Subject: gripper for our hire cells

We hire out small robot cells to workshops by the week. The units get knocked about, are set up by people new to them, and come back to our depots for service. We need an electric parallel gripper with two jaws, 3,000 a year.

Each jaw travels 13 mm at 20 mm/s. Together they grip with 218 N, inward or outward, which must carry a smooth part of 1.1 kg. The force must be settable over the link. Reckon with ten grips a minute over two shifts. If power fails, the part stays held. An emergency stop cuts the motor's supply outside the gripper, and the link must stay up. A trapped part must come free by hand.

Each jaw, at rest, must stand a 325 N pull away from the body, and 13 N m about the travel, 8 N m about the cross axis and 13 N m about the fingers' direction.

Keep it within 80 x 36 x 135 mm with its cable entry, and 650 g. It works indoors, dry, at IP40. Supply is 24 V, 2 A at most, on an IO-Link class B port, through a short lead with a five-pin A-coded M12 plug.

Our adapters need M4 threads with 7 mm H8 seats for centring sleeves: two underneath, 36 mm apart, and two in each side, 25 mm apart and 7.2 mm up. Fingers take two M4 threads 14 mm apart with the same seats, and a 4 mm hole midway. Our proximity switches slide into T-grooves 5.2 mm at the neck, 6.4 mm wide and 4.4 mm deep.

The depot should grease it without opening it, and change jaws or motor with hand tools.

We can pay 420 euros each. We assume the usual reach of a firm in your trade: moulders, foundries, extruders, gear cutting, sheet work, machining, grinding, heat treatment, coating and board assembly.

---

**What the grip and the knocks ask for**

The 218 N is shared, 109 N a jaw. With a friction of 0.1 and a factor of 2 it holds 218 x 0.1 / 2 = 10.9 N, or 1.1 kg. A stroke takes at least 13 / 20 = 0.65 s. Ten grips a minute over two shifts make about 2.4 million a year, so the guide needs fresh grease in service. The knocks, not the grip, size the guide: 325 N and up to 13 N m on one jaw.

**Holding the part with the power off**

A spring brake on the motor would allow efficient spur gears. But motor, board, covers and cable entry already fill 72.6 mm, and the 7.4 mm left under the limit is too little for a brake with its coil. A worm holds without added length. One start of module 0.5 on an 11 mm pitch diameter has a lead angle of 2.6 degrees, and locks itself from a friction of 0.5 / 11 x cos 20° = 0.043. The price is efficiency, which I put at 35%.

A hexagon socket in the worm's front end, behind a screw plug, frees a trapped part. A full stroke takes 35 turns of a 1.5 mm key.

**Moving both jaws from one shaft**

A screw with left- and right-hand threads could drive both jaws, but its end bearings would close the ends of the guide, and no jaw could slide out for service. One upright pinion between two facing racks leaves the ends open and keeps the jaws in step. The pinion has 12 teeth of module 0.5, a pitch radius of 3 mm.

**Finding room for a strong worm wheel**

The pinion stands on the centreline. The worm's 14 mm thrust bearing, 7.5 mm off centre in a 32 mm body, leaves 1.5 mm of wall. At the 36 mm limit the worm could stand 9.5 mm off. A wheel right on the pinion's shaft would then have a pitch radius of 9.5 - 5.5 = 4 mm, and the pinion's torque, 218 x 3 / 0.85 = 770 N mm with 15% lost in racks and guide, would put 193 N on its teeth.

So the wheel gets its own shaft across the body, 13 mm from the worm. It has 30 teeth and a radius of 7.5 mm, and carries 62 N. It is throated phosphor bronze, running on a case-hardened, polished worm. A spur pair of 20 and 34 teeth leads back to the middle.

**From the motor to the jaws**

The motor is a bought brushed servo, 25 mm across, with 26 mN m continuous at 0.9 A. It lies under the worm. A brass pinion, an acetal idler and a brass gear lift the drive to the worm at 2 to 1. The whole is 2 x 30 x 1.7 = 102 to 1.

- Force: 26 mN m x 102 x 0.27 / 3 mm = 238 N, against 218 N needed. The 0.27 is 0.35 in the worm, 0.97 in each of three spur meshes and 0.85 in racks and guide.
- Speed: 20 mm/s turns the pinion at 64 rpm and the motor at 6,500 rpm, against 7,500 rpm without load.
- Bearings: the worm's thrust is the wheel's 62 N, taken both ways by one 605 ball bearing. Two 687 carry the output gear, and three 684 the rest.

**A grip that does not fade**

A self-locking drive is stiff: once the motor stops, a few hundredths of settling in the workpiece would release much of the force. The output gear is therefore a hollow quill with the pinion shaft inside it, joined at their lower ends. The shaft's 2.4 mm waist is a torsion spring. At 218 N it twists about 4.5 degrees, or 0.24 mm at each jaw, so 0.02 mm of settling at each jaw costs about 8% of the grip. Its stress is 16 x 770 / (π x 2.4³) = 284 MPa, reversed when the user grips outward, which is why it is hardened and tempered 42CrMo4. A flat stops the twist at 8 degrees.

**A guide that survives a crash**

Miniature ball rails are the obvious alternative. A carriage for a 7 mm rail is 17 mm wide, so two side by side take 34 of the 36 mm and leave no walls. They also cost more, and dislike dents. I choose a plain guide: each jaw fills half of a 19 mm slot, and a rib 3 mm proud on each wall runs in its groove. The foot is 52 mm long and never leaves the 65 mm head. At 8 N m the end pressure is 6 x 8,000 / 52² / 2.7 = 6.6 MPa. The 13 N m about the travel bends one wall, 6 mm thick at the slot's floor, with 13,000 / (52 x 6² / 6) = 42 MPa.

The head is hard-anodised aluminium. In steel it would weigh about 160 g more and break the mass limit. A bronze key in the slot's floor holds both jaws' soles outward, and its ends are the stops. A plugged grease port in each flank opens into a pocket that faces it all along the stroke.

Each jaw leaves 13 mm of its half of the slot open. With a rack's block only 7 mm long, a 1 mm wire could get from there into the racks' channels near both ends of the stroke, through a gap of up to 12 + 2 x 13 - 32.5 = 5.5 mm. So the block is 13.5 mm long, and a moulded fin stands 6 mm out from the other end of each foot. Both overlap the gap by 0.5 mm. The block stops 5.09 - 4.6 = 0.49 mm short of the middle and the fin 0.3 mm, which leaves slits of 0.79 mm at most. Both reach away from the key and the pinion, and neither has to come off before a jaw slides out. The price is that the fins stand 6 mm out of the head when the jaws are open, and the blocks when they are shut, where they can take a knock; their strength against one is still to be worked out.

**Making 3,000 a year for the price**

A jaw's envelope is about 33 cm³ and most of it is air, so milling 6,000 from solid is out. The jaws are metal injection moulded in 420 stainless, hardened, and ground only where they guide. Housing and head are sawn from extrusions and milled. Die casting would suit the shape, but its silicon-rich alloys take a poor hard coat, and its pores would open in the bearing seats. The covers are moulded in PA6-GF30. Gears are hobbed on turned blanks. The idler is moulded, since its web and rim come free from the tool.

**Wires that never move**

No wire runs to the jaws. Five cores run from the M12 lead to one board behind the front cover, and the motor's two leads and the encoder's four plug in beside them. Pins 2 and 5 feed only the motor's side and pins 1 and 3 the logic, with isolation between, so an emergency stop leaves the link alive. The board's current limit sets the force. A crimped ferrule in the gland's hexagon takes pull and twist.

**Putting it together, and opening it again**

The wheel shaft goes in from above, the worm is screwed into its wheel from the rear, and the quill follows. Motor and plate, first gears and rear cover close that end. The head is then screwed down through its slot. The racks are laid against the key, which times them, and the jaws slide over. Board and front cover come last.

In service, with the jaws open, one screw on top frees each jaw, which slides out endways. The motor leaves by the rear, after its leads are unplugged, the board is out and the first gears are off. It is changed with its bonded pinion.

**Check against the brief**

- Stroke 13 mm: met, between solid stops.
- 218 N: 238 N by calculation, to be tested. The margin is thin: below about 32% worm efficiency it is gone, and the current must rise from 0.9 A toward the 1.3 A limit.
- 20 mm/s: to be tested at the top force step. Missed at the lower three on untaught parts, where the jaws close at 17 mm/s or half speed to limit the impact; the buyer must say whether that will do.
- 1.1 kg: follows from the force, at a friction of 0.1.
- Force setting: to be calibrated on a load cell.
- Hold without power: to be tested under vibration, since the worm relies on friction.
- Link during an emergency stop: provided by the separate supplies, to be tested.
- Release by hand: met, with a 1.5 mm key. At a friction of 0.1 the loaded worm turns back with about 62 N x 5.5 mm x (0.1 / cos 20° - 0.5 / 11) = 21 N mm.
- 325 N and the three moments: to be tested. The post's neck sees 13,000 / 72 mm³ = 180 MPa, low for hardened 420. The weak spot is the foot's 1.15 mm wall between the rack's channel and the rib's groove, whose stress must be calculated before the mould is cut.
- Size: met, 78.6 x 32 x 118.5 mm against 80 x 36 x 135, with the fins or the racks' blocks out.
- Mass: met, 538 g against 650 g.
- IP40: met at the guide by calculation, since the slits that lead to the racks' channels are 0.79 mm at most, against a wire of 1 mm. The gears below sit behind a 0.55 mm gap round the quill. Guide and housing are to be tested with the wire.
- Supply: met, with the motor limited to 1.3 A of the 2 A and the logic at 25 mA.
- Plug, adapters and fingers: met, with five pins, and M4 seats 36 mm apart underneath, 25 mm apart and 7.2 mm up in the sides, and 14 mm apart on the jaws. The switches fit their grooves of 5.2, 6.4 and 4.4 mm; whether the magnet under each jaw trips them is to be tested.
- Duty: to be tested. Brushes and guide wear, and there are no wipers. The waist's fatigue strength must first be set against its 284 MPa.
- Greasing without opening: met for the guide, through its two ports; missed for the racks and gears, which keep their first filling. Its life is to be tested, and if it is too short they need a port too. Jaws and motor by hand tools: met, though the motor needs both covers off, and a spare jaw must be of its head's size grade.
- 420 euros: not costed; quotes are needed before release. Moulded jaws, extrusions, the plain guide and catalogue bearings serve it.

One trade-off remains: a plain guide has play. A jaw may tilt by about 0.22 degrees, or 0.15 mm at 40 mm from the guide.

design.py (build123d, millimetres) builds the pieces and their assembly, and ends with product, the parts list, where each made piece names the folder of its shop programs. Its other words: bodies: what moves as one, the first standing still; joins: how the copies of a body hold; joints: a tree, each at 0 in the pose drawn; stops: copies that meet at the end of a range; couples: gears, screws, belts and cables; cables: drawn only; order: each copy with the way it comes from, and how far; show: about six seconds of the product at work; stands: false if it is held, hung or bolted down; mounted: what a wall, door or bench holds; part_of: the larger machine; yearly: how many are made in a year; spec: the ratings, loads, sizes and flows of such a product; drives: what moves each axis; tools: tool points with their payload. Part 1 of 2:

FILE: design.py
"""Electric two-jaw parallel gripper: 13 mm a jaw, 218 N. Motor, idler, worm, spur pair, torsion bar, and one pinion between two racks."""
import math

from build123d import *


# ---- Body
LENGTH, WIDTH = 65, 32
HOUSING_H = 64
COVER_T = 6.5
HOUSING_L = LENGTH - 2 * COVER_T
STROKE = 13
LEAD_IN = 0.3  # chamfer at the mouth of every seat
PRESS, SLIP = -0.02, 0.02  # reamed holes, from the size of their dowels
PLAY = 0.02  # of flats and pilots
PITCH = {2: 0.4, 2.5: 0.45, 3: 0.5, 4: 0.7, 10: 1}  # of the metric threads
SLEEVE_D, SLEEVE_DEPTH = 7, 1.6  # H8 seat of a 7 mm centring sleeve
SIDE_HOLES = [(-12.5, 7.2), (12.5, 7.2)]  # x, z: M4 from both sides
SIDE_THREAD = 10  # depth
BASE_HOLES = [(-18, 0), (18, 0)]  # x, y: M4 in the underside
BASE_THREAD = 8.5
COVER_SCREWS = [(-10, 2.4), (10, 2.4), (0, 61.6)]  # across, up
COVER_PEGS = [(0, 2.4), (-13.6, 56)]  # y, z
COVER_THREAD = 4.5
PEG_D, PEG_L, PEG_HOLE, PEG_DEPTH = 1.9, 1.5, 2.1, 2

# ---- Gearing, 102 to 1
MODULE, PRESSURE_ANGLE, BACKLASH = 0.5, 20, 0.04
RACK_BACKLASH, OUTPUT_BACKLASH = 0.02, 0.03  # off these two alone; their pinions have full teeth
WORM_BACKLASH = 0.04  # off the worm's thread, on top of the wheel's: room for the wheel's float and for the centre distance
SHIFT = 0.4  # profile shift of the two pinions of 12 teeth
SPUR_SHIFT = 0.3  # added on the wheel shaft, taken off the output gear
MOTOR_TEETH, IDLER_TEETH, DRIVE_TEETH = 12, 46, 24
WHEEL_TEETH, SPUR_TEETH, OUTPUT_TEETH, PINION_TEETH = 30, 20, 34, 12
WORM_D, WORM_L = 11, 13  # pitch diameter and length; one start
LEAD = math.pi * MODULE
LEAD_ANGLE = math.degrees(math.atan(MODULE / WORM_D))  # 2.6 degrees: it locks itself from a friction of 0.043
WORM_AT = (7.5, 55)  # y, z: behind the release plug
MOTOR_AT = (0, 25)  # y, z
WHEEL_Y = WORM_AT[0] - (WORM_D + MODULE * WHEEL_TEETH) / 2
WHEEL_AT = (-math.sqrt((MODULE * (SPUR_TEETH + OUTPUT_TEETH) / 2) ** 2 - WHEEL_Y**2), WHEEL_Y)  # x, y
PINION_R = MODULE * PINION_TEETH / 2
SMALL_BEARING, THRUST_BEARING, QUILL_BEARING = (4, 9, 4), (5, 14, 5), (7, 14, 5)  # 684, 605 and 687: bore, outside, width
TIGHT = 0.006  # a journal in its inner ring, m5; the outer rings slide into H7 seats
SMALL_JOURNAL, THRUST_JOURNAL, QUILL_JOURNAL = (size[0] + TIGHT for size in (SMALL_BEARING, THRUST_BEARING, QUILL_BEARING))
INNER_RING = {4: 5.6, 5: 7.6, 7: 8.8}  # outside of the inner ring, by bore
HUB_D, HUB_BORE, HUB_FLAT = 8.5, 5, 2  # of the wheels; the flat from the axis
HUB_SEAT, WHEEL_SEAT = 4.98, 5.02  # a shaft that slides into such a bore, and the one that is pressed into the worm wheel
CENTRE_HOLE = 1.6  # in the long shafts, for the tailstock


def apex(a, b, from_a, from_b):
    """The point at these distances from a and b, to the left of the line between them."""
    span = math.dist(a, b)
    angle = math.atan2(b[1] - a[1], b[0] - a[0]) + math.acos((from_a**2 + span**2 - from_b**2) / (2 * from_a * span))
    return a[0] + from_a * math.cos(angle), a[1] + from_a * math.sin(angle)


IDLER_AT = apex(MOTOR_AT, WORM_AT, MODULE * ((MOTOR_TEETH + IDLER_TEETH) / 2 + SHIFT), MODULE * (IDLER_TEETH + DRIVE_TEETH) / 2)

# ---- Wheel shaft: heights from its lower end
SHAFT_Z = 45  # where it stands in the housing
JOURNAL_L = SMALL_BEARING[2]
CHAMBER_Z = SHAFT_Z + JOURNAL_L  # the gear chamber's floor
WHEEL_FACE, WHEEL_D = 4, 16.2  # the wheel's rim, beside its throat
WHEEL_GAP = 0.3  # between its hub and the bearing
WHEEL_DROP = 0.1  # under the worm's axis while the shaft rests on its lower seat: the wheel floats about that axis
COLLAR_D, COLLAR_Z = 7, WORM_AT[1] - WHEEL_DROP - SHAFT_Z + WHEEL_FACE / 2  # the wheel is pressed against this shoulder
SPUR_FROM, SPUR_TO = 14.2, 19.6
WHEEL_SHAFT_L = 26
END_PLAY = 0.15

# ---- The output gear is a quill in two bearings, and the pinion shaft stands inside it: heights from their lower ends
QUILL_Z, QUILL_L = 38.5, 40.3
QUILL_SEAT_DEPTH = QUILL_BEARING[2] + 0.3  # of the lower seat: the worm passes over this bearing on its way in
QUILL_BEARINGS = (CHAMBER_Z - QUILL_SEAT_DEPTH - QUILL_Z, 31.5)
QUILL_END, QUILL_D, QUILL_BORE, QUILL_FLAT_L = 6.9, 7.8, 4, 7.2
OUTPUT_FROM, OUTPUT_TO = 21, 26
SQUARE, SQUARE_D, SQUARE_L, SQUARE_TIGHT = 2.8, 3.5, 5, 0.02  # with round corners; it joins the two at their lower ends
# The shaft's waist is the spring that keeps the grip, inward and outward: 770 N mm (218 N) twist it by 4.5 degrees, 0.24 mm at each jaw
WAIST_D, WAIST_FROM, WAIST_TO, WAIST_R = 2.4, 7, 31.7, 4
PINION_JOURNAL, PINION_JOURNAL_FROM, PINION_SHAFT_L = 4.96, 34.2, 45.3
TWIST_STOP = 8  # degrees each way (385 N); then the journal's flat meets the quill's and takes what is more
TWIST_FLAT = PINION_JOURNAL / 2 * math.cos(math.acos(2 * (HUB_FLAT + PLAY) / PINION_JOURNAL) + math.radians(TWIST_STOP))

# ---- Inside of the housing
MOTOR_ROOM, MOTOR_ROOM_H, MOTOR_ROOM_R = 26, 30, 8  # the profile's hollow
WORM_ROOM, WORM_ROOM_END = 12.5, -19
THRUST_ROOM = 14.8  # widens the motor plate's pocket over the thrust bearing
OUTPUT_ROOM, WHEEL_ROOM, QUILL_ROOM = 18.6, 17, 10
RELIEF_D, RELIEF_DEPTH = 7.5, 0.6  # under a 684, clear of its inner ring
HEAD_SCREWS = [(-23, -3.3), (16, -1.2), (23, -3.3)]
HEAD_THREAD = 8.5
HEAD_DOWELS = [(-23, -9), (18, -9)]
HEAD_DOWEL = (3, 10)
DOWEL_IN, DOWEL_HOLE = 6, 7  # depth of the pin and of its hole
BOARD_ROOM = (28.4, 5, 48, 4)  # width, from, to, depth
BOARD_RELIEFS = [(BOARD_ROOM[0], 12, 41.5, 5.5), (12, *BOARD_ROOM[1:3], 4.5)]  # across and along: they leave four ledges
POCKET_R = 3.2
SMALL_THREAD = 4  # depth of the M2 threads for board and motor plate

# ---- Guide head: heights from its underside
HEAD_H, HEAD_TOP_W, FLANK_R = 29.5, 24.6, 75
SLOT_W, SLOT_FLOOR = 19, 13.5
RIB_GAP, RIB_FROM, RIB_TO, RIB_EDGE = 13, 18, 24.5, 0.3
SENSOR_Z, SENSOR_W, SENSOR_NECK, SENSOR_DEPTH, SENSOR_LIP = 5, 6.4, 5.2, 4.4, 1  # T-slot 8 for proximity switches
GUIDE_COAT = 0.0125  # the hard coat's growth on a face: the guide is drawn over its coat, and milled so much wider
GREASE_Z, GREASE_MOUTH, GREASE_MOUTH_Y = 22.5, 3, 13
GREASE_PLUG, GREASE_THREAD, GREASE_WAY = (2.5, 4), 4.7, 1.2
GEAR_ROOM_H, SPUR_ROOM = 1, 12  # under the sensor groove
HEAD_BORE, HEAD_COUNTERBORE, HEAD_SCREW_Z = 3.4, 6, 8.5
HEAD_DOWEL_DEPTH = 5
HEAD_POCKETS, HEAD_POCKET, HEAD_POCKET_DEPTH = [(-17.5, 6.9), (17.5, 6.9)], (14, 7), 10  # for weight

# ---- Jaw, drawn open in the head's frame
# Play of each fit: on the rib, across both jaws, and of a sole between wall and key. Jaws are graded in steps of 0.01 to the coated heads;
# a jaw then tilts by 0.22 degrees and lifts by 0.05 at most
GUIDE_PLAY = 0.03
FOOT_L = LENGTH - STROKE
FOOT_INNER, FOOT_OUTER = -GUIDE_PLAY / 6, GUIDE_PLAY / 3 - SLOT_W / 2
SOLE, GROOVE_FROM, GROOVE_TO = SLOT_FLOOR + GUIDE_PLAY / 2, RIB_FROM - GUIDE_PLAY / 2, RIB_TO + GUIDE_PLAY / 2
GROOVE_FLOOR = 0.25 - RIB_GAP / 2  # it stays as moulded, clear of the rib
FOOT_LEAD_IN = 0.4  # round the end that goes into the guide
POST, POST_TOP, POST_UNDER, POST_FILLET, POST_EDGE = 12, 54.5, 30.6, 1, 0.3
POST_X = (POST - LENGTH) / 2
FINGER_Z, FINGER_PITCH, FINGER_HOLE, FINGER_SINK = 42, 14, 4, 4.5
WINDOW_W, WINDOW_FROM, WINDOW_TO, WINDOW_DEPTH, WINDOW_R = 7.6, 32.8, 52.3, 3.2, 0.4
CHANNEL_W, CHANNEL_TOP = 5.1, 20.2
# A fin at the post's end of the foot: with the rack's block it keeps a 1 mm wire out of the channels. It stays as moulded, clear of floor and middle
FIN_L, FIN_W, FIN_TOP, FIN_GAP = 6, 3, 21.5, 0.3
GREASE_SLOT, GREASE_SLOT_FLOOR = (14.5, 2), 4.9
CORES = [(-30.3, -27.2, 15.6, 22, 4), (-19, -4.7, 21.9, 27.3, 3.4), (-2.7, 11.5, 21.9, 27.3, 3.4)]  # x from, to; z from, to; depth
CORE_R = 0.5
POST_CORE, POST_CORE_AT, POST_CORE_FLOOR = (9.6, 2.4), (-25.6, 27), 2.2  # in the outer face under the post
MAGNET, MAGNET_Y, MAGNET_NOTCH = (10, 4, 2), -7.25, (10.4, 2.3)  # about 6 mT along the sensor groove

# ---- Guide key in the slot's floor: its sides hold both soles out, and its ends are the stops of both jaws
KEY_L, KEY_W, KEY_T, KEY_R, KEY_HOLE = 24, 2 * (CHANNEL_W - 2 * GUIDE_PLAY / 3), 2.5, 1.8, 8
KEY_Z, KEY_POCKET_R = 12.4, 1.6
KEY_SCREWS = [(-9, 0), (9, 0)]
CHANNEL_FROM = -KEY_L / 2 - STROKE  # this end meets the key when the jaw is shut, and the rack's block when it is open

# ---- Rack, and the fitted screw that draws it against the channel's roof
RACK_SCREW_AT, RACK_SCREW_HEAD = (15.5, -3), (3.1, 2.2)
RACK_SCREW_FIT, RACK_SCREW_SHANK, RACK_SCREW_THREAD, RACK_SCREW_RELIEF = 2.5, 9, 3.8, (1.5, 0.9)
RACK_FROM, RACK_TO, RACK_H = -16, 25.5, 5  # the block's end covers the other jaw's channel when the jaws are open
RACK_BLOCK_W, RACK_BLOCK_H, RACK_BLOCK_R, RACK_SEAT_DEPTH = 4.6, 6.4, 1.6, 2.3
RACK_LINE = PINION_R + SHIFT * MODULE
RACK_BACK = CHANNEL_W - GUIDE_PLAY / 3
RACK_GAPS = range(-9, 3)  # counted from the gap that the pinion stands in

# ---- Motor, plate and first stage: along x
MOTOR_D, MOTOR_L, MOTOR_PILOT, MOTOR_PILOT_H, MOTOR_SHAFT, MOTOR_SHAFT_L = 25, 41, 10, 2, 3, 7.2
MOTOR_PCD, MOTOR_THREAD = 17, 3.8
MOTOR_SCREWS = [(MOTOR_PCD / 2 * math.cos(a), MOTOR_PCD / 2 * math.sin(a)) for a in map(math.radians, (30, 150, 270))]
ENCODER_D, ENCODER_L = 23.4, 1.4
TERMINALS, TERMINAL_Z, TERMINAL_L, ENCODER_LEAD_Z = [-7.7, -9.7], -0.8, 1, 1.2  # y; heights from the motor's axis
PLATE_T, PLATE_W, PLATE_FROM, PLATE_TO, PLATE_EAR, PLATE_R, PLATE_PLAY = 3, 28, 7, 47, 6.5, 3, 0.4
PLATE_X = HOUSING_L / 2 - PLATE_T
PLATE_SCREWS = [(-10.5, 10.5), (10.5, 10.5), (-10.5, 43.5), (10.5, 45)]
PLATE_DOWELS = [(-6, 9.8), (5, 45)]
PLATE_DOWEL, PLATE_DOWEL_HOLE = (2.5, 6), 4.2
CLOCKING_HOLE = 2.65  # the dowel beside the gears locates the plate; the lower one only clocks it, in this wider hole
PLATE_HUB_HOLE = 9.2  # the rim of this hole holds the worm's bearing
M2_CLEAR, M2_HEAD, M2_SINK = 2.2, 3.8, 4.4  # ISO 14581: the head, and its countersink
GEARS_X, GEARS_FACE = 26.5, 3
MOTOR_PINION_L, MOTOR_FLAT = 4, 1.2  # the flat from the axis
IDLER_PIN, IDLER_BORE, IDLER_HUB, IDLER_RIM, IDLER_WEB, IDLER_PROUD = (3, 8), 3.03, 6, 18.5, 1.6, 0.3
IDLER_PLAY, IDLER_PIN_BACK = 0.25, 0.5  # under the cover's boss; how far the pin stands out behind the plate
WORM_FRONT, WORM_SHANK_FROM, WORM_END = -25, -20, 27.5
WORM_SHANK = 6.5
WORM_SHOULDER = PLATE_X - THRUST_BEARING[2]
FLAT_FROM = PLATE_X + 0.5
DRIVE_HUB, DRIVE_FACE = 7.4, 4
DRIVE_BORE_L, DRIVE_PILOT_L = 4.8, 5.4  # the bore is blind, and ends 0.3 beyond the shaft
SOCKET_DEPTH, SOCKET, SOCKET_PILOT_DEPTH = 2, 1.55, 3  # for a 1.5 mm hexagon key, which passes the M3 thread freely
RACK_SCREW_SOCKET = (1.3, 1.7)  # depths of that socket and of its pilot hole in the rack's screw

# ---- Covers, seen from outside: across and up, the open side at z = 0
WALL, DRAFT, BOSS_D, CORNER_R = 1.5, 0.6, 4.6, 0.4
COVER_FLOOR = COVER_T - WALL
LABEL_W, LABEL_FROM, LABEL_TO, LABEL_R, FOIL_T, FOIL_PLAY = 24.8, 28, 58.7, 1, 0.25, 0.1
RELEASE_AT = (-WORM_AT[0], WORM_AT[1])
RELEASE_HEAD, RELEASE_L, RELEASE_RING, RELEASE_SOCKET = 5.5, 6, 6.3, 2
RELEASE_BOSS, RELEASE_BOSS_FROM = 6.4, 0.5
LAMP_AT, PIPE_D, PIPE_L, PIPE_HEAD = (4.8, 45), 2, 7, (2.8, 0.5)
CABLE_Z, CABLE_D = 21.3, 5
NUT_D, NUT_AF, NUT_L, NUT_HOLE = 15.5, 13, 7.6, 5.6
NUT_CROWN, NUT_DOME_R, NUT_RIM = 6, 28, 6.7  # its domed face, from the hole's chamfer down to the rim
NUT_DEPTH, NUT_THREAD, NUT_RELIEF = 5.7, 4.2, 10.3
GLAND_THREAD, GLAND_AF, GLAND_FLANGE, GLAND_L, GLAND_BORE = 10, 12, 1.5, 6.7, 5.3
GLAND_PILOT_L, GLAND_NECK, GLAND_NECK_L = 0.6, 8.7, 1.5
FERRULE_AF, FERRULE_L, FERRULE_BORE = 6, 2.5, 4.5  # crimped onto the jacket's end
FERRULE_SEAT_AF, FERRULE_SEAT_L = 6.1, 2.7  # in the gland, which so takes the cable's pull and twist
SEAL_D, SEAL_SEAT, SEAL_SQUEEZE, SEAL_SWELL = 7.5, 4.5, 0.7, 0.3  # the nut shortens the seal by 12%

# ---- Cordset: distances from the front cover's face. M12 x 1, A-coded, five pins (IEC 61076-2-101)
CABLE_IN = WALL + GLAND_FLANGE - FERRULE_SEAT_L + FERRULE_L
PLUG_BACK, PLUG_NUT_FROM, PLUG_NUT_TO, PLUG_THREAD_TO, PLUG_TIP = 46.8, 70.8, 75.3, 84, 87
PLUG_FLANGE_L, PLUG_NECK, PLUG_NECK_L = 2, 10.9, 1.2
PLUG_NUT_D, PLUG_NUT_AF, PLUG_CUP, PLUG_CUP_BORE, PLUG_CUP_DEPTH, PLUG_PCD = 14.6, 13, 10.4, 8.3, 9, 5
PLUG_BEAD, PLUG_BEAD_L, PLUG_WAIST, PLUG_WAIST_TO, PLUG_GRIP, PLUG_GRIP_FROM = 10.4, 2.4, 8.8, 55, 11.8, 64.5
CORE_D, ENCODER_CORE_D = 1.2, 0.7

# ---- Board: across and up as the front cover
BOARD_W, BOARD_FROM, BOARD_TO, BOARD_T, BOARD_R = 27.6, 5.5, 47.5, 1.6, 3
BOARD_X = -HOUSING_L / 2 + BOARD_ROOM[3]
BOARD_SCREWS = [(-10, 8.8), (10, 44.2)]
BOARD_NOTCH = (6.2, 4)  # its inner end, and its width, for the motor's leads
# JST plugs and sockets, side entry: widths are those beyond the outer pins; wire is the height of the leads, grip the plug's depth in the socket
PH = dict(pitch=2, wide=5.9, deep=7.6, high=5.5, wire=2.9, plug_wide=3.9, plug_high=3.5, grip=4.85, proud=2)
SH = dict(pitch=1, wide=3, deep=4.25, high=2.9, wire=1.5, plug_wide=2, plug_high=1.8, grip=3, proud=2)
SUPPLY_SOCKET, MOTOR_SOCKET, ENCODER_SOCKET = (-3, 32.5), (8.7, 16), (9.6, 31.5)  # the middles of their mouths

FRONT = Plane(origin=(-HOUSING_L / 2, 0, 0), x_dir=(0, -1, 0), z_dir=(-1, 0, 0))
REAR = Plane(origin=(HOUSING_L / 2, 0, 0), x_dir=(0, 1, 0), z_dir=(1, 0, 0))
TOP = Plane.XY.offset(HOUSING_H)
UNDER = Plane(origin=(0, 0, 0), x_dir=(1, 0, 0), z_dir=(0, 0, -1))
UP, DOWN = (Align.CENTER, Align.CENTER, Align.MIN), (Align.CENTER, Align.CENTER, Align.MAX)
LOW_MIDDLE, BESIDE = (Align.CENTER, Align.MIN), (Align.MIN, Align.CENTER, Align.MIN)


# ---- Features that several pieces share
def turned(points):
    """A solid of revolution about Z from (diameter, z) corners."""
    with BuildPart() as solid:
        with BuildSketch(Plane.XZ):
            Polygon(*[(d / 2, z) for d, z in points], align=None)
        revolve(axis=Axis.Z)
    return solid.part


def point_of(d):
    """Length of a carbide drill's point."""
    return d / 2 * math.tan(math.radians(20))


def tap_drill(d, depth):
    """Diameter and depth of the hole under a thread."""
    return d - PITCH[d], depth + 2 * PITCH[d]


def tapped(d, depth):
    """A blind tapped hole, down from z = 0."""
    core, deep = tap_drill(d, depth)
    return turned([(0, 0), (d, 0), (d, -depth), (core, -depth), (core, -deep), (0, -deep - point_of(core))])


def drilled(d, depth):
    return turned([(0, 0), (d, 0), (d, -depth), (0, -depth - point_of(d))])


def ream_drill(d, depth):
    """Diameter and depth of the hole that a reamer follows."""
    return round(d - 0.2, 1), depth + 0.6


def reamed(d, depth):
    """A blind dowel hole with its lead-in and the end of its pilot hole."""
    core, deep = ream_drill(d, depth)
    return turned([(0, 0), (d + 2 * LEAD_IN, 0), (d, -LEAD_IN), (d, -depth), (core, -depth), (core, -deep), (0, -deep - point_of(core))])


def seat(d, depth):
    """A flat-bottomed seat with its lead-in."""
    return turned([(0, 0), (d + 2 * LEAD_IN, 0), (d, -LEAD_IN), (d, -depth), (0, -depth)])


def countersunk(d, sink, depth, mouth=None):
    """A 90 degree countersink; near an edge its cone ends in a narrower, straight mouth."""
    rim = [(mouth, 0), (mouth, (mouth - sink) / 2)] if mouth else [(sink, 0)]
    return turned([(0, 0), *rim, (d, (d - sink) / 2), (d, -depth), (0, -depth)])


def tip_d(teeth, shift=0):
    return MODULE * (teeth + 2 + 2 * shift)


def gear_outline(teeth, shift=0, backlash=BACKLASH):
    """Involute teeth, the first on +X."""
    alpha, pitch_r = math.radians(PRESSURE_ANGLE), MODULE * teeth / 2
    base, tip = pitch_r * math.cos(alpha), tip_d(teeth, shift) / 2
    root = tip - 2.25 * MODULE
    start = max(base, root)
    thick = LEAD / 2 + 2 * shift * MODULE * math.tan(alpha) - backlash

    def flank(r, side, tooth=0):
        roll = math.acos(min(base / r, 1))
        half = thick / (2 * pitch_r) + math.tan(alpha) - alpha - math.tan(roll) + roll
        angle = 2 * math.pi * tooth / teeth + side * half
        return r * math.cos(angle), r * math.sin(angle)

    with BuildLine() as tooth:
        for side in (-1, 1):
            ThreePointArc(*[flank(r, side) for r in (start, (start + tip) / 2, tip)])
            if root < start:
                Line(flank(root, side), flank(start, side))
        RadiusArc(flank(tip, -1), flank(tip, 1), -tip)
        RadiusArc(flank(root, 1), flank(root, -1, 1), -root)
    with BuildSketch() as outline:
        make_face([edge.rotate(Axis.Z, 360 * k / teeth) for k in range(teeth) for edge in tooth.edges()])
    return outline.sketch


# ---- Housing
def housing_hollow():
    with BuildSketch() as hollow:
        with Locations((MOTOR_AT[0], MOTOR_AT[1] - MOTOR_ROOM / 2)):
            RectangleRounded(MOTOR_ROOM, MOTOR_ROOM_H, MOTOR_ROOM_R, align=LOW_MIDDLE)
    return hollow.sketch


def plate_corners(play=0):
    """The motor plate's outline: y, z and radius of each corner."""
    half, ear = PLATE_W / 2 + play, WORM_AT[0] - PLATE_EAR - play
    low, high, top = PLATE_FROM - play, PLATE_TO + play, WORM_AT[1] + PLATE_EAR + play
    r, crown = PLATE_R + play, PLATE_EAR - 0.5 + play
    return [(-half, low, r), (half, low, r), (half, top, crown), (ear, top, crown), (ear, high, PLATE_R - play), (-half, high, r)]


def rounded_outline(corners):
    with BuildSketch() as outline:
        Polygon(*[c[:2] for c in corners], align=None)
        for x, y, r in corners:
            if r:
                fillet(outline.vertices().sort_by_distance((x, y, 0))[0], r)
    return outline.sketch


def make_housing():
    with BuildPart() as housing:
        Box(HOUSING_L, WIDTH, HOUSING_H, align=UP)
        extrude(REAR * housing_hollow(), -HOUSING_L, mode=Mode.SUBTRACT)
        # Rear end: motor plate and the worm's bore
        extrude(REAR * rounded_outline(plate_corners(PLATE_PLAY)), -PLATE_T, mode=Mode.SUBTRACT)
        floor = REAR.offset(-PLATE_T)
        with Locations(floor * Pos(WORM_AT)):
            Cylinder(THRUST_ROOM / 2, PLATE_T, align=UP, mode=Mode.SUBTRACT)
            add(seat(*THRUST_BEARING[1:]), mode=Mode.SUBTRACT)
            add(drilled(WORM_ROOM, PLATE_X - WORM_ROOM_END), mode=Mode.SUBTRACT)
        with Locations(FRONT * Pos(RELEASE_AT)):
            add(seat(SMALL_BEARING[1], HOUSING_L / 2), mode=Mode.SUBTRACT)
        with Locations(*[floor * Pos(at) for at in PLATE_SCREWS]):
            add(tapped(2, SMALL_THREAD), mode=Mode.SUBTRACT)
        with Locations(*[floor * Pos(at) for at in PLATE_DOWELS]):
            add(reamed(PLATE_DOWEL[0] + PRESS, PLATE_DOWEL_HOLE), mode=Mode.SUBTRACT)
        # Front end: the board lies on its corners
        for width, start, end, depth in (BOARD_ROOM, *BOARD_RELIEFS):
            with BuildSketch(FRONT), Locations((0, start)):
                RectangleRounded(width, end - start, POCKET_R, align=LOW_MIDDLE)
            extrude(amount=-depth, mode=Mode.SUBTRACT)
        with Locations(*[FRONT.offset(-BOARD_ROOM[3]) * Pos(at) for at in BOARD_SCREWS]):
            add(tapped(2, SMALL_THREAD), mode=Mode.SUBTRACT)
        with Locations(*[end * Pos(at) for end in (FRONT, REAR) for at in COVER_SCREWS]):
            add(tapped(2, COVER_THREAD), mode=Mode.SUBTRACT)
        with Locations(*[end * Pos(side * y, z) for end, side in ((FRONT, -1), (REAR, 1)) for y, z in COVER_PEGS]):
            add(drilled(PEG_HOLE, PEG_DEPTH), mode=Mode.SUBTRACT)
        # Top: gear chamber and the lower bearings
        with BuildSketch(TOP):
            Circle(OUTPUT_ROOM / 2)
            with Locations(WHEEL_AT):
                Circle(WHEEL_ROOM / 2)
        extrude(amount=CHAMBER_Z - HOUSING_H, mode=Mode.SUBTRACT)
        with Locations((0, 0, CHAMBER_Z)):
            add(seat(QUILL_BEARING[1], QUILL_SEAT_DEPTH), mode=Mode.SUBTRACT)
            Cylinder(QUILL_ROOM / 2, CHAMBER_Z - QUILL_Z, align=DOWN, mode=Mode.SUBTRACT)
        with Locations((*WHEEL_AT, CHAMBER_Z)):
            add(seat(SMALL_BEARING[1], JOURNAL_L), mode=Mode.SUBTRACT)
            Cylinder(RELIEF_D / 2, JOURNAL_L + RELIEF_DEPTH, align=DOWN, mode=Mode.SUBTRACT)
        with Locations(*[TOP * Pos(at) for at in HEAD_SCREWS]):
            add(tapped(3, HEAD_THREAD), mode=Mode.SUBTRACT)
        with Locations(*[TOP * Pos(at) for at in HEAD_DOWELS]):
            add(reamed(HEAD_DOWEL[0] + PRESS, DOWEL_HOLE), mode=Mode.SUBTRACT)
        # Mounting threads with seats for centring sleeves
        with Locations(*[Location((x, side * WIDTH / 2, z), (-90 * side, 0, 0)) for x, z in SIDE_HOLES for side in (-1, 1)]):
            add(seat(SLEEVE_D, SLEEVE_DEPTH), mode=Mode.SUBTRACT)
            Cylinder(2, SIDE_THREAD, align=DOWN, mode=Mode.SUBTRACT)
            Cylinder((4 - PITCH[4]) / 2, WIDTH, align=DOWN, mode=Mode.SUBTRACT)
        with Locations(*[UNDER * Pos(at) for at in BASE_HOLES]):
            add(seat(SLEEVE_D, SLEEVE_DEPTH), mode=Mode.SUBTRACT)
            add(tapped(4, BASE_THREAD), mode=Mode.SUBTRACT)
    return housing.part


# ---- Guide head
def sensor_groove():
    """The corners of one groove, from its lower lip to its upper."""
    side, back, lip = WIDTH / 2, WIDTH / 2 - SENSOR_DEPTH, WIDTH / 2 - SENSOR_LIP
    neck, wide = SENSOR_NECK / 2, SENSOR_W / 2
    slope = lip - (wide - neck)
    return [(y, SENSOR_Z + z) for y, z in ((side, -neck), (lip, -neck), (slope, -wide), (back, -wide), (back, wide), (slope, wide), (lip, neck), (side, neck))]


def head_outline():
    """The head's section with its sensor grooves, without the guide."""
    with BuildSketch() as outline:
        with BuildLine():
            Polyline((0, 0), (WIDTH / 2, 0), *sensor_groove())
            RadiusArc(sensor_groove()[-1], (HEAD_TOP_W / 2, HEAD_H), -FLANK_R)
            Line((HEAD_TOP_W / 2, HEAD_H), (0, HEAD_H))
            mirror(about=Plane.YZ)
        make_face()
    return outline.sketch


def guide_corners(stock=0):
    """The guide slot's section, from the floor's corner up one wall."""
    wall, tip, low, high = SLOT_W / 2 - stock, RIB_GAP / 2 - stock, RIB_FROM - stock, RIB_TO + stock
    floor = SLOT_FLOOR + stock
    return [(wall, floor), (wall, low), (tip, low), (tip, high - RIB_EDGE), (tip + RIB_EDGE, high), (wall, high), (wall, HEAD_H)]


# The floors of the upper bearings' seats
QUILL_SEAT_Z, WHEEL_SEAT_Z = (z + END_PLAY - HOUSING_H for z in (QUILL_Z + QUILL_BEARINGS[1] + QUILL_BEARING[2], SHAFT_Z + WHEEL_SHAFT_L))


def make_guide_head():
    with BuildPart() as head:
        extrude(Plane.YZ * head_outline(), LENGTH / 2, both=True)
        with BuildSketch(Plane.YZ):
            Polygon(*guide_corners(), *[(-y, z) for y, z in guide_corners()[::-1]], align=None)
        extrude(amount=LENGTH / 2, both=True, mode=Mode.SUBTRACT)
        mouths = head.edges().filter_by(lambda e: abs(e.center().X) > LENGTH / 2 - 0.01 and abs(e.center().Y) < SLOT_W / 2 + 0.01 and e.center().Z > SLOT_FLOOR - 0.01)
        chamfer(mouths, LEAD_IN)
        # Pocket and threads for the guide key
        with BuildSketch(Plane.XY.offset(KEY_Z)):
            RectangleRounded(KEY_L + PLAY, KEY_W + PLAY / 2, KEY_POCKET_R)
        extrude(amount=SLOT_FLOOR - KEY_Z, mode=Mode.SUBTRACT)
        with Locations(*[(x, y, KEY_Z) for x, y in KEY_SCREWS]):
            add(tapped(2, SMALL_THREAD), mode=Mode.SUBTRACT)
        # Underside: gear chamber and the upper bearings
        with BuildSketch():
            Circle(OUTPUT_ROOM / 2)
            with Locations(WHEEL_AT):
                Circle(SPUR_ROOM / 2)
        extrude(amount=GEAR_ROOM_H, mode=Mode.SUBTRACT)
        with BuildSketch(), Locations(*HEAD_POCKETS):
            RectangleRounded(*HEAD_POCKET, POCKET_R)
        extrude(amount=HEAD_POCKET_DEPTH, mode=Mode.SUBTRACT)
        with Locations(Location((0, 0, GEAR_ROOM_H), (180, 0, 0))):
            add(seat(QUILL_BEARING[1], QUILL_SEAT_Z - GEAR_ROOM_H), mode=Mode.SUBTRACT)
            Cylinder(QUILL_ROOM / 2, KEY_Z - GEAR_ROOM_H, align=DOWN, mode=Mode.SUBTRACT)
        with Locations(Location((*WHEEL_AT, GEAR_ROOM_H), (180, 0, 0))):
            add(seat(SMALL_BEARING[1], WHEEL_SEAT_Z - GEAR_ROOM_H), mode=Mode.SUBTRACT)
            Cylinder(RELIEF_D / 2, WHEEL_SEAT_Z - GEAR_ROOM_H + RELIEF_DEPTH, align=DOWN, mode=Mode.SUBTRACT)
        with Locations(*[Location((x, y, 0), (180, 0, 0)) for x, y in HEAD_DOWELS]):
            add(reamed(HEAD_DOWEL[0] + SLIP, HEAD_DOWEL_DEPTH), mode=Mode.SUBTRACT)
        with Locations(*[(x, y, SLOT_FLOOR) for x, y in HEAD_SCREWS]):
            CounterBoreHole(HEAD_BORE / 2, HEAD_COUNTERBORE / 2, SLOT_FLOOR - HEAD_SCREW_Z, SLOT_FLOOR)
        # Grease ports through the ribs, M2.5
        with Locations(*[Location((0, side * GREASE_MOUTH_Y, GREASE_Z), (-90 * side, 0, 0)) for side in (-1, 1)]):
            Cylinder(GREASE_MOUTH / 2, WIDTH / 2 - GREASE_MOUTH_Y, align=UP, mode=Mode.SUBTRACT)
            add(tapped(GREASE_PLUG[0], GREASE_THREAD), mode=Mode.SUBTRACT)
            Cylinder(GREASE_WAY / 2, GREASE_MOUTH_Y, align=DOWN, mode=Mode.SUBTRACT)
    return head.part


def make_guide_key():
    with BuildPart() as key:
        with BuildSketch():
            RectangleRounded(KEY_L, KEY_W, KEY_R)
        extrude(amount=KEY_T)
        chamfer(key.edges().group_by(Axis.Z)[0], LEAD_IN)
        Hole(KEY_HOLE / 2)
        with Locations(*[(x, y, KEY_T) for x, y in KEY_SCREWS]):
            add(countersunk(M2_CLEAR, M2_SINK, KEY_T), mode=Mode.SUBTRACT)
    return key.part


# ---- Jaw
def jaw_hollows(stock=0):
    """What is moulded into the foot's inner face: the rack's channel and the cores."""
    channel = (CHANNEL_FROM, LENGTH / 2, 0, CHANNEL_TOP, CHANNEL_W - stock)
    with BuildPart() as hollows:
        for x0, x1, z0, z1, depth in (channel, *CORES):
            with BuildSketch(Plane.XZ.offset(depth)), Locations(((x0 + x1) / 2, z0)):
                RectangleRounded(x1 - x0, z1 - z0, CORE_R, align=LOW_MIDDLE)
            extrude(amount=-depth - 1)
    return hollows.part


def jaw_blank(stock=0):
    """The jaw without its holes; stock is left on the faces that are ground."""
    inner, outer, floor = FOOT_INNER + stock, FOOT_OUTER - stock, GROOVE_FLOOR
    sole, low, high = SOLE - stock, GROOVE_FROM + stock, GROOVE_TO - stock
    with BuildPart() as jaw:
        with BuildSketch(Plane.YZ.offset(-LENGTH / 2)):
            Polygon((inner, sole), (inner, HEAD_H), (outer, HEAD_H), (outer, high), (floor, high), (floor, low), (outer, low), (outer, sole), align=None)
        extrude(amount=FOOT_L)
        with Locations((-LENGTH / 2, -FIN_GAP, SLOT_FLOOR + FIN_GAP)):
            Box(FIN_L, FIN_W, FIN_TOP - SLOT_FLOOR - FIN_GAP, align=(Align.MAX, Align.MAX, Align.MIN))
        chamfer(jaw.faces().sort_by(Axis.X)[0].edges(), POST_EDGE)
        add(jaw_hollows(stock), mode=Mode.SUBTRACT)
        chamfer(jaw.faces().sort_by(Axis.X)[-1].edges().sort_by(Axis.Z)[:-1], FOOT_LEAD_IN + stock)
        with BuildSketch(Plane.YZ.offset(-LENGTH / 2)) as post:
            Polygon((-POST / 2 - 2 * POST_FILLET, HEAD_H - 1), (inner, HEAD_H - 1), (inner, POST_UNDER), (POST / 2, POST_UNDER), (POST / 2, POST_TOP), (-POST / 2, POST_TOP),
                    (-POST / 2, HEAD_H), (-POST / 2 - 2 * POST_FILLET, HEAD_H), align=None)
            fillet(post.vertices().sort_by_distance((-POST / 2, HEAD_H, 0))[0], POST_FILLET)
            fillet(post.vertices().sort_by_distance((inner, POST_UNDER, 0))[0], POST_FILLET / 2)
        extrude(amount=POST)
        chamfer(jaw.edges().group_by(Axis.Z)[-1], POST_EDGE)
        for side in (-1, 1):
            with BuildSketch(Plane.XZ.offset(side * POST / 2)), Locations((POST_X, WINDOW_FROM)):
                RectangleRounded(WINDOW_W, WINDOW_TO - WINDOW_FROM, WINDOW_R, align=LOW_MIDDLE)
            extrude(amount=-side * WINDOW_DEPTH, mode=Mode.SUBTRACT)
        with BuildSketch(Plane.XZ.offset(POST_CORE_FLOOR)), Locations(POST_CORE_AT):
            SlotOverall(*POST_CORE)
        extrude(amount=SLOT_W / 2, mode=Mode.SUBTRACT)
        # The magnet's notch flares, so that the steel leaves its field free
        with BuildSketch(Plane.XZ), Locations((0, sole)):
            Trapezoid(MAGNET_NOTCH[0] + 2 * (MAGNET_NOTCH[1] + stock), MAGNET_NOTCH[1] + stock, 45, align=LOW_MIDDLE)
        extrude(amount=SLOT_W, mode=Mode.SUBTRACT)
        # A grease pocket that faces the port all along the stroke
        with BuildSketch(Plane.XZ.offset(GREASE_SLOT_FLOOR)), Locations((-STROKE / 2, GREASE_Z)):
            SlotOverall(*GREASE_SLOT)
        extrude(amount=-floor - GREASE_SLOT_FLOOR, mode=Mode.SUBTRACT)
    return jaw.part


def make_jaw():
    outer_face = Plane(origin=(-LENGTH / 2, 0, FINGER_Z), x_dir=(0, -1, 0), z_dir=(-1, 0, 0))
    with BuildPart() as jaw:
        add(jaw_blank())
        with Locations(outer_face):
            Cylinder(FINGER_HOLE / 2, POST, align=DOWN, mode=Mode.SUBTRACT)
            with GridLocations(0, FINGER_PITCH, 1, 2):  # M4, with seats for centring sleeves
                Cylinder(SLEEVE_D / 2, SLEEVE_DEPTH, align=DOWN, mode=Mode.SUBTRACT)
                with Locations((0, 0, -SLEEVE_DEPTH)):
                    add(countersunk(4, FINGER_SINK, POST), mode=Mode.SUBTRACT)
        with Locations((*RACK_SCREW_AT, HEAD_H)):
            CounterBoreHole(RACK_SCREW_FIT / 2, (RACK_SCREW_HEAD[0] + 0.1) / 2, RACK_SCREW_HEAD[1], HEAD_H - CHANNEL_TOP)
    return jaw.part


RACK_HOLE = (RACK_SCREW_AT[0], RACK_SCREW_AT[1] + RACK_LINE)


def rack_corners(stock=0):
    """The rack's outline from above: x, y and radius of each corner; stock is left on its back."""
    back, block = RACK_LINE - RACK_BACK, KEY_L / 2
    return [(RACK_FROM, back - stock, 0), (RACK_TO, back - stock, 0), (RACK_TO, back + RACK_BLOCK_W, 0), (block, back + RACK_BLOCK_W, 0), (block, MODULE, RACK_BLOCK_R), (RACK_FROM, MODULE, 0)]


def make_rack():
    """Teeth toward +Y, the pitch line on the X axis, its top on z = 0. The block at its end takes the screw, and reaches down behind the key."""
    slope = math.tan(math.radians(PRESSURE_ANGLE))
    root, mouth = (LEAD / 4 + RACK_BACKLASH / 2 + slope * y for y in (-1.25 * MODULE, MODULE))
    with BuildPart() as rack:
        with BuildSketch():
            add(rounded_outline(rack_corners()))
            with Locations(*[(k * LEAD, 0) for k in RACK_GAPS]):
                Polygon((-root, -1.25 * MODULE), (root, -1.25 * MODULE), (mouth, MODULE), (-mouth, MODULE), align=None, mode=Mode.SUBTRACT)
        extrude(amount=-RACK_BLOCK_H)
        with Locations((KEY_L / 2, 0, -RACK_H)):
            Box(RACK_TO - RACK_FROM, 2 * RACK_BLOCK_W, RACK_H, align=(Align.MAX, Align.CENTER, Align.MAX), mode=Mode.SUBTRACT)
        chamfer(rack.faces().sort_by(Axis.X)[-1].edges(), LEAD_IN)  # this end comes out of the head
        with Locations(RACK_HOLE):  # M2
            add(seat(RACK_SCREW_FIT, RACK_SEAT_DEPTH), mode=Mode.SUBTRACT)
            Hole(1)
    return rack.part


def rack_screw_profile():
    """From the tip; the head bears on z = 0."""
    (head, high), (neck, neck_l), shank = RACK_SCREW_HEAD, RACK_SCREW_RELIEF, RACK_SCREW_FIT - PLAY
    tip, shoulder = -RACK_SCREW_SHANK - RACK_SCREW_THREAD, -RACK_SCREW_SHANK
    return [(neck, tip), (2, tip + 0.25), (2, shoulder - neck_l), (neck, shoulder - neck_l), (neck, shoulder), (2, shoulder), (shank, shoulder + 0.25), (shank, 0),
            (head, 0), (head, high - 0.15), (head - 0.3, high)]


def make_rack_screw():
    """Its shank fits jaw and rack and takes the grip in shear; with it out, the jaw slides off."""
    with BuildPart() as screw:
        add(shaft(rack_screw_profile()))
        with Locations((0, 0, RACK_SCREW_HEAD[1])):
            add(key_socket(*RACK_SCREW_SOCKET), mode=Mode.SUBTRACT)
    return screw.part


# ---- Shafts and gears: their turned profiles are (diameter, z)
def pinion_shaft_profile():
    tip = tip_d(PINION_TEETH, SHIFT)
    return [(SQUARE - 0.1, 0), (SQUARE_D + SQUARE_TIGHT, 0.8), (SQUARE_D + SQUARE_TIGHT, SQUARE_L), (WAIST_D, WAIST_FROM), (WAIST_D, WAIST_TO), (PINION_JOURNAL, PINION_JOURNAL_FROM), (PINION_JOURNAL, QUILL_L),
            (tip, QUILL_L), (tip, PINION_SHAFT_L - LEAD_IN), (tip - 2 * LEAD_IN, PINION_SHAFT_L)]


def wheel_shaft_profile():
    tip, small, ring = tip_d(SPUR_TEETH, SPUR_SHIFT), SMALL_JOURNAL, INNER_RING[4] - 0.1
    top = WHEEL_SHAFT_L - JOURNAL_L
    return [(small - 2 * LEAD_IN, 0), (small, LEAD_IN), (small, JOURNAL_L), (WHEEL_SEAT - 0.4, JOURNAL_L), (WHEEL_SEAT, JOURNAL_L + 0.2), (WHEEL_SEAT, COLLAR_Z), (COLLAR_D, COLLAR_Z),
            (COLLAR_D, SPUR_FROM), (tip, SPUR_FROM), (tip, SPUR_TO), (ring, SPUR_TO), (ring, top), (small, top), (small, WHEEL_SHAFT_L - LEAD_IN), (small - 2 * LEAD_IN, WHEEL_SHAFT_L)]


def worm_profile():
    small, large, tip = SMALL_JOURNAL, THRUST_JOURNAL, WORM_D + 2 * MODULE
    start, end, ramp = WHEEL_AT[0] - WORM_L / 2, WHEEL_AT[0] + WORM_L / 2, (tip - WORM_SHANK) / 2
    return [(small - 2 * LEAD_IN, WORM_FRONT), (small, WORM_FRONT + LEAD_IN), (small, WORM_SHANK_FROM), (INNER_RING[4] - 0.1, WORM_SHANK_FROM), (WORM_SHANK, WORM_SHANK_FROM + 0.5),
            (WORM_SHANK, start), (tip, start + ramp), (tip, end - ramp), (WORM_SHANK, end), (WORM_SHANK, WORM_SHOULDER), (large, WORM_SHOULDER), (large, PLATE_X), (HUB_SEAT, PLATE_X),
            (HUB_SEAT, WORM_END - 0.15), (HUB_SEAT - 0.3, WORM_END)]


def shaft(profile):
    return turned([(0, profile[0][1]), *profile, (0, profile[-1][1])])


def key_socket(depth, pilot_depth):
    """A broached hexagon socket with its pilot hole, down from z = 0."""
    with BuildPart() as socket:
        add(drilled(SOCKET, pilot_depth))
        with BuildSketch():
            RegularPolygon(SOCKET / 2, 6, major_radius=False)
        extrude(amount=-depth)
    return socket.part


def flatted_bore(d, flat):
    with BuildSketch() as bore:
        Circle(d / 2)
        with Locations((flat + PLAY, 0)):
            Rectangle(d, d, align=(Align.MIN, Align.CENTER), mode=Mode.SUBTRACT)
    return bore.sketch


def tooth_gaps(teeth, shift=0, backlash=BACKLASH):
    with BuildSketch() as gaps:
        Circle(tip_d(teeth, shift) / 2 + MODULE)
        add(gear_outline(teeth, shift, backlash), mode=Mode.SUBTRACT)
    return gaps.sketch


def pinion_shaft_section():
    """Half of it: radius and height."""
    with BuildSketch() as half:
        Polygon((0, 0), *[(d / 2, z) for d, z in pinion_shaft_profile()], (0, PINION_SHAFT_L), align=None)
        fillet(half.vertices().filter_by_position(Axis.X, WAIST_D / 2 - 0.01, WAIST_D / 2 + 0.01), WAIST_R)
    return half.sketch


def make_pinion_shaft():
    with BuildPart() as pinion:
        revolve(Plane.XZ * pinion_shaft_section(), Axis.Z)
        Cone(CENTRE_HOLE / 2, 0, CENTRE_HOLE / 2, align=UP, mode=Mode.SUBTRACT)
        with PolarLocations((SQUARE + SQUARE_TIGHT) / 2, 4):
            Box(SQUARE, SQUARE_D, WAIST_FROM, align=BESIDE, mode=Mode.SUBTRACT)
        with Locations((TWIST_FLAT, 0, WAIST_TO)):
            Box(PINION_JOURNAL, PINION_JOURNAL, QUILL_L - WAIST_TO, align=BESIDE, mode=Mode.SUBTRACT)
        extrude(Pos(0, 0, QUILL_L) * tooth_gaps(PINION_TEETH, SHIFT, 0), PINION_SHAFT_L - QUILL_L, mode=Mode.SUBTRACT)
    return pinion.part


def make_wheel_shaft():
    with BuildPart() as spur:
        add(shaft(wheel_shaft_profile()))
        extrude(Pos(0, 0, SPUR_FROM) * tooth_gaps(SPUR_TEETH, SPUR_SHIFT, 0), SPUR_TO - SPUR_FROM, mode=Mode.SUBTRACT)
        with Locations((HUB_FLAT + PLAY, 0, JOURNAL_L)):  # flat for the worm wheel
            Box(HUB_SEAT, HUB_SEAT, COLLAR_Z - JOURNAL_L, align=BESIDE, mode=Mode.SUBTRACT)
    return spur.part


def output_gear_profile():
    tip, journal, (lower, upper), wide = tip_d(OUTPUT_TEETH, -SPUR_SHIFT), QUILL_JOURNAL, QUILL_BEARINGS, QUILL_BEARING[2]
    return [(QUILL_END - 2 * LEAD_IN, 0), (QUILL_END, LEAD_IN), (QUILL_END, lower - LEAD_IN), (journal, lower), (journal, lower + wide), (QUILL_D, lower + wide), (QUILL_D, OUTPUT_FROM),
            (tip, OUTPUT_FROM), (tip, OUTPUT_TO), (HUB_D, OUTPUT_TO), (HUB_D, upper), (journal, upper), (journal, upper + wide), (QUILL_END, upper + wide + LEAD_IN),
            (QUILL_END, QUILL_L - LEAD_IN), (QUILL_END - 2 * LEAD_IN, QUILL_L)]


def square_seat():
    with BuildSketch() as square:
        Circle(SQUARE_D / 2)
        Rectangle(SQUARE, SQUARE, mode=Mode.INTERSECT)
    return square.sketch


def make_output_gear():
    """The pinion shaft is pressed into its square, and turns in its flatted bore as far as the waist twists."""
    with BuildPart() as gear:
        add(shaft(output_gear_profile()))
        extrude(Pos(0, 0, OUTPUT_FROM) * tooth_gaps(OUTPUT_TEETH, -SPUR_SHIFT, OUTPUT_BACKLASH), OUTPUT_TO - OUTPUT_FROM, mode=Mode.SUBTRACT)
        with Locations((0, 0, QUILL_L)):
            add(drilled(QUILL_BORE, QUILL_L - SQUARE_L), mode=Mode.SUBTRACT)
            add(countersunk(QUILL_BORE, HUB_BORE + 2 * LEAD_IN, QUILL_FLAT_L), mode=Mode.SUBTRACT)
        extrude(Pos(0, 0, QUILL_L) * flatted_bore(HUB_BORE, HUB_FLAT), -QUILL_FLAT_L, mode=Mode.SUBTRACT)
        extrude(square_seat(), SQUARE_L, mode=Mode.SUBTRACT)
    return gear.part


WHEEL_HUB_END = JOURNAL_L + WHEEL_GAP - COLLAR_Z + WHEEL_FACE / 2  # from the wheel's middle plane
THROAT_R = WORM_D / 2 - MODULE
THROAT_AT = WORM_AT[0] - WHEEL_Y  # the worm's axis, from the wheel's
THROAT_HALF = math.sqrt(THROAT_R**2 - (THROAT_AT - WHEEL_D / 2) ** 2)


def wheel_flank(z, side):
    """One flank of a tooth gap at height z, from root to rim, as the worm's thread generates it while the two roll."""
    pitch_r, slope, rise = MODULE * WHEEL_TEETH / 2, math.tan(math.radians(PRESSURE_ANGLE)), LEAD / (2 * math.pi)
    points = []
    for addendum in (1.25, 0.8, 0.2, -0.6, -1.6):
        r = WORM_D / 2 + addendum * MODULE
        y = math.sqrt(r * r - z * z)
        along, depth = side * (LEAD / 4 + BACKLASH / 2 - addendum * MODULE * slope) + rise * math.atan2(z, y), y - WORM_D / 2
        touch = depth / (side * slope * y / r + rise * z / r**2)
        if not points:  # the root is clearance only, and runs straight across
            points.append((pitch_r - addendum * MODULE, along / pitch_r))
        points.append((math.hypot(pitch_r - depth, touch), math.atan2(touch, pitch_r - depth) - (touch - along) / pitch_r))
    return [(r * math.cos(angle), r * math.sin(angle)) for r, angle in points]


def make_worm_wheel():
    """Its throated teeth wrap round the worm and bear along lines: 66 N at the rated force give 400 MPa on one tooth, 290 on the two that mesh."""
    with BuildPart() as gap:
        for k in range(-2, 3):
            z = k * (WHEEL_FACE + 0.2) / 4
            left, right = wheel_flank(z, -1), wheel_flank(z, 1)
            with BuildSketch(Plane.XY.offset(z)):
                with BuildLine():
                    Polyline(left[1], left[0], right[0], right[1])
                    Spline(right[1:])
                    Line(right[-1], left[-1])
                    Spline(left[:0:-1])
                make_face()
        loft()
    with BuildPart() as wheel:
        add(shaft([(HUB_D, WHEEL_HUB_END), (HUB_D, -WHEEL_FACE / 2), (WHEEL_D, -WHEEL_FACE / 2), (WHEEL_D, WHEEL_FACE / 2)]))
        Torus(THROAT_AT, THROAT_R, mode=Mode.SUBTRACT)
        with PolarLocations(0, WHEEL_TEETH, 180 / WHEEL_TEETH):
            add(gap.part, mode=Mode.SUBTRACT)
        extrude(flatted_bore(HUB_BORE, HUB_FLAT), -WHEEL_HUB_END, both=True, mode=Mode.SUBTRACT)
        with Locations((0, 0, WHEEL_FACE / 2)):
            add(countersunk(2 * HUB_FLAT, HUB_BORE + 2 * LEAD_IN, WHEEL_FACE), mode=Mode.SUBTRACT)
    return wheel.part


WORM_ROOT = WORM_D - 2.4 * MODULE
WORM_GAP = LEAD / 2 + WORM_BACKLASH - 2.4 * MODULE * math.tan(math.radians(PRESSURE_ANGLE))  # the groove's width at its root


def make_worm():
    """Along Z, with the wheel's middle at the height of its x; right-handed. Its hardened flanks are polished in place of ground"""
    turns = math.ceil(WORM_L / 2 / LEAD)
    first, out = WHEEL_AT[0] - turns * LEAD, WORM_D / 2 + 1.2 * MODULE
    mouth = WORM_GAP / 2 + (out - WORM_ROOT / 2) * math.tan(math.radians(PRESSURE_ANGLE))
    with BuildPart() as groove:
        with BuildSketch(Plane.XZ):
            Polygon((WORM_ROOT / 2, -WORM_GAP / 2), (out, -mouth), (out, mouth), (WORM_ROOT / 2, WORM_GAP / 2), align=None)
        sweep(path=Edge.make_helix(LEAD, LEAD, WORM_D / 2), is_frenet=True)
    with BuildPart() as worm:
        add(shaft(worm_profile()))
        with Locations((0, 0, WORM_END)):
            add(tapped(2, SMALL_THREAD), mode=Mode.SUBTRACT)
        for k in range(2 * turns):
            with Locations((0, 0, first + k * LEAD)):
                add(groove.part, mode=Mode.SUBTRACT)
        with Locations((HUB_FLAT, 0, FLAT_FROM)):  # flat for the drive gear
            Box(HUB_SEAT, HUB_SEAT, WORM_END - PLATE_X, align=BESIDE, mode=Mode.SUBTRACT)
        with Locations(Location((0, 0, WORM_FRONT), (180, 0, 0))):  # socket for release by hand
            add(key_socket(SOCKET_DEPTH, SOCKET_PILOT_DEPTH), mode=Mode.SUBTRACT)
    return worm.part


DRIVE_HUB_L = GEARS_X - PLATE_X
DRIVE_L = DRIVE_HUB_L + DRIVE_FACE
DRIVE_RELIEF = 0.8  # round part of the bore, where the shaft's flat runs out


def drive_gear_profile():
    tip = tip_d(DRIVE_TEETH)
    return [(DRIVE_HUB, 0), (DRIVE_HUB, DRIVE_HUB_L), (tip, DRIVE_HUB_L), (tip, DRIVE_L)]

def make_drive_gear():
    """Keyed by the flat; a screw in the worm's end draws it against the thrust bearing."""
    with BuildPart() as gear:
        add(shaft(drive_gear_profile()))
        extrude(Pos(0, 0, DRIVE_HUB_L) * tooth_gaps(DRIVE_TEETH), DRIVE_FACE, mode=Mode.SUBTRACT)
        extrude(flatted_bore(HUB_BORE, HUB_FLAT), DRIVE_BORE_L, mode=Mode.SUBTRACT)
        Cylinder(HUB_FLAT, DRIVE_PILOT_L, align=UP, mode=Mode.SUBTRACT)
        with Locations((0, 0, DRIVE_L)):
            add(countersunk(M2_CLEAR, M2_SINK, DRIVE_L), mode=Mode.SUBTRACT)
        Cylinder(HUB_BORE / 2 + 0.05, DRIVE_RELIEF, align=UP, mode=Mode.SUBTRACT)
    return gear.part


def make_motor_pinion():
    tip = tip_d(MOTOR_TEETH, SHIFT)
    with BuildPart() as pinion:
        Cylinder(tip / 2, MOTOR_PINION_L, align=UP)
        extrude(flatted_bore(MOTOR_SHAFT + 2 * PLAY, MOTOR_FLAT), MOTOR_PINION_L, mode=Mode.SUBTRACT)
        extrude(tooth_gaps(MOTOR_TEETH, SHIFT), MOTOR_PINION_L, mode=Mode.SUBTRACT)
    return pinion.part


def make_idler(bore=IDLER_BORE):
    """Rim, web and hub of even thickness, about its middle plane."""
    with BuildPart() as idler:
        extrude(gear_outline(IDLER_TEETH, backlash=2 * BACKLASH), GEARS_FACE / 2, both=True)
        with Locations((0, 0, (GEARS_FACE + IDLER_WEB) / 2), (0, 0, -(GEARS_FACE + IDLER_WEB) / 2)):
            Cylinder(IDLER_RIM / 2, GEARS_FACE, mode=Mode.SUBTRACT)
        Cylinder(IDLER_HUB / 2, GEARS_FACE + 2 * IDLER_PROUD)
        fillet(idler.edges().filter_by(GeomType.CIRCLE).filter_by_position(Axis.Z, -IDLER_WEB / 2 - 0.01, IDLER_WEB / 2 + 0.01), CORNER_R)
        Hole(bore / 2)
    return idler.part


def make_motor_plate():
    """In the rear face's frame; the motor's side on z = 0."""
    with BuildPart() as plate:
        extrude(rounded_outline(plate_corners()), PLATE_T)
        for d, at in ((MOTOR_PILOT, MOTOR_AT), (PLATE_HUB_HOLE, WORM_AT), (IDLER_PIN[0] + PRESS, IDLER_AT), (CLOCKING_HOLE, PLATE_DOWELS[0]), (PLATE_DOWEL[0] + SLIP, PLATE_DOWELS[1])):
            with Locations(at):
                Hole(d / 2)
        with Locations(*[(y, z, PLATE_T) for y, z in PLATE_SCREWS + motor_screw_places()]):
            add(countersunk(M2_CLEAR, M2_SINK, PLATE_T), mode=Mode.SUBTRACT)
    return plate.part


def motor_screw_places():
    return [(MOTOR_AT[0] + y, MOTOR_AT[1] + z) for y, z in MOTOR_SCREWS]


# ---- Covers
def cover_outside():
    with BuildPart() as outside:
        with BuildSketch():
            RectangleRounded(WIDTH, HOUSING_H, 0.4, align=LOW_MIDDLE)
        extrude(amount=COVER_T, taper=DRAFT)
    return outside.part


def cover_room(side):
    """The hollow of a cover, round the bosses of its screws and pegs."""
    inner_w, inner_h = WIDTH - 2 * WALL, HOUSING_H - 2 * WALL
    with BuildPart() as room:
        with BuildSketch():
            with Locations((0, WALL)):
                RectangleRounded(inner_w, inner_h, 1, align=LOW_MIDDLE)
            for u, v in COVER_SCREWS:
                with Locations((u, v + math.copysign(BOSS_D / 2, v - HOUSING_H / 2))):
                    RectangleRounded(BOSS_D, 2 * BOSS_D, BOSS_D / 2 - 0.3, mode=Mode.SUBTRACT)
            for y, z in COVER_PEGS:
                with Locations((side * y, z)):
                    Rectangle(PEG_D + 0.6, PEG_D + 0.6, mode=Mode.SUBTRACT)
        extrude(amount=COVER_FLOOR, taper=DRAFT)
        fillet(room.edges().group_by(Axis.Z)[-1], CORNER_R)
    return room.part


def cover_shell(side):
    with BuildPart() as shell:
        add(cover_outside())
        add(cover_room(side), mode=Mode.SUBTRACT)
        with Locations(*[(side * y, z) for y, z in COVER_PEGS]):
            add(turned([(0, 0), (PEG_D, 0), (PEG_D, LEAD_IN - PEG_L), (PEG_D - 2 * LEAD_IN, -PEG_L), (0, -PEG_L)]))
        with Locations(*[(u, v, COVER_T) for u, v in COVER_SCREWS]):
            add(countersunk(M2_CLEAR, M2_SINK, COVER_T, M2_HEAD + 0.2), mode=Mode.SUBTRACT)
    return shell.part


def make_rear_cover():
    """Over the first gear stage; its boss keeps the idler on its pin."""
    boss = GEARS_X + GEARS_FACE + IDLER_PROUD + IDLER_PLAY - HOUSING_L / 2
    with BuildPart() as cover:
        add(cover_shell(1))
        with BuildSketch(Plane.XY.offset(boss)), Locations(IDLER_AT):
            Circle(IDLER_HUB / 2)
            Circle(IDLER_PIN[0] / 2 + 0.35, mode=Mode.SUBTRACT)
        extrude(amount=COVER_FLOOR - boss)
    return cover.part


def label_outline(play=0):
    with BuildSketch() as outline:
        with Locations((0, LABEL_FROM + play)):
            RectangleRounded(LABEL_W - 2 * play, LABEL_TO - LABEL_FROM - 2 * play, LABEL_R, align=LOW_MIDDLE)
    return outline.sketch


RELEASE_FACE = COVER_T - FOIL_T


def make_front_cover(release_bore=3):
    with BuildPart() as cover:
        add(cover_shell(-1))
        extrude(Pos(0, 0, COVER_T) * label_outline(), -FOIL_T, mode=Mode.SUBTRACT)
        # Bosses for the release plug and the light pipe, and two ribs that hold the gland's hexagon
        for at, d, start in ((RELEASE_AT, RELEASE_BOSS, RELEASE_BOSS_FROM), (LAMP_AT, PIPE_D + 2.2, 2.2)):
            with BuildSketch(Plane.XY.offset(COVER_FLOOR)), Locations(at):
                Circle(d / 2)
            extrude(amount=start - COVER_FLOOR, taper=DRAFT)
        with Locations(*[(0, CABLE_Z + side * (GLAND_AF / 2 + 0.6), COVER_FLOOR) for side in (-1, 1)]):
            Box(GLAND_AF / 2, 1, GLAND_FLANGE, align=DOWN)
        with Locations((*RELEASE_AT, RELEASE_FACE)):  # M3
            add(countersunk(release_bore, RELEASE_RING, COVER_T), mode=Mode.SUBTRACT)
        with Locations((*LAMP_AT, RELEASE_FACE)):
            CounterBoreHole(PIPE_D / 2 + 0.1, PIPE_HEAD[0] / 2 + 0.1, PIPE_HEAD[1] + 0.1)
        with Locations((0, CABLE_Z)):
            Hole(GLAND_THREAD / 2 + 0.1)
    return cover.part


def make_front_foil():
    with BuildPart() as foil:
        with BuildSketch():
            add(label_outline(FOIL_PLAY))
            with Locations(RELEASE_AT):
                Circle(RELEASE_RING / 2, mode=Mode.SUBTRACT)
        extrude(amount=FOIL_T)
    return foil.part


GLAND_THREAD_FROM = GLAND_PILOT_L + GLAND_NECK_L
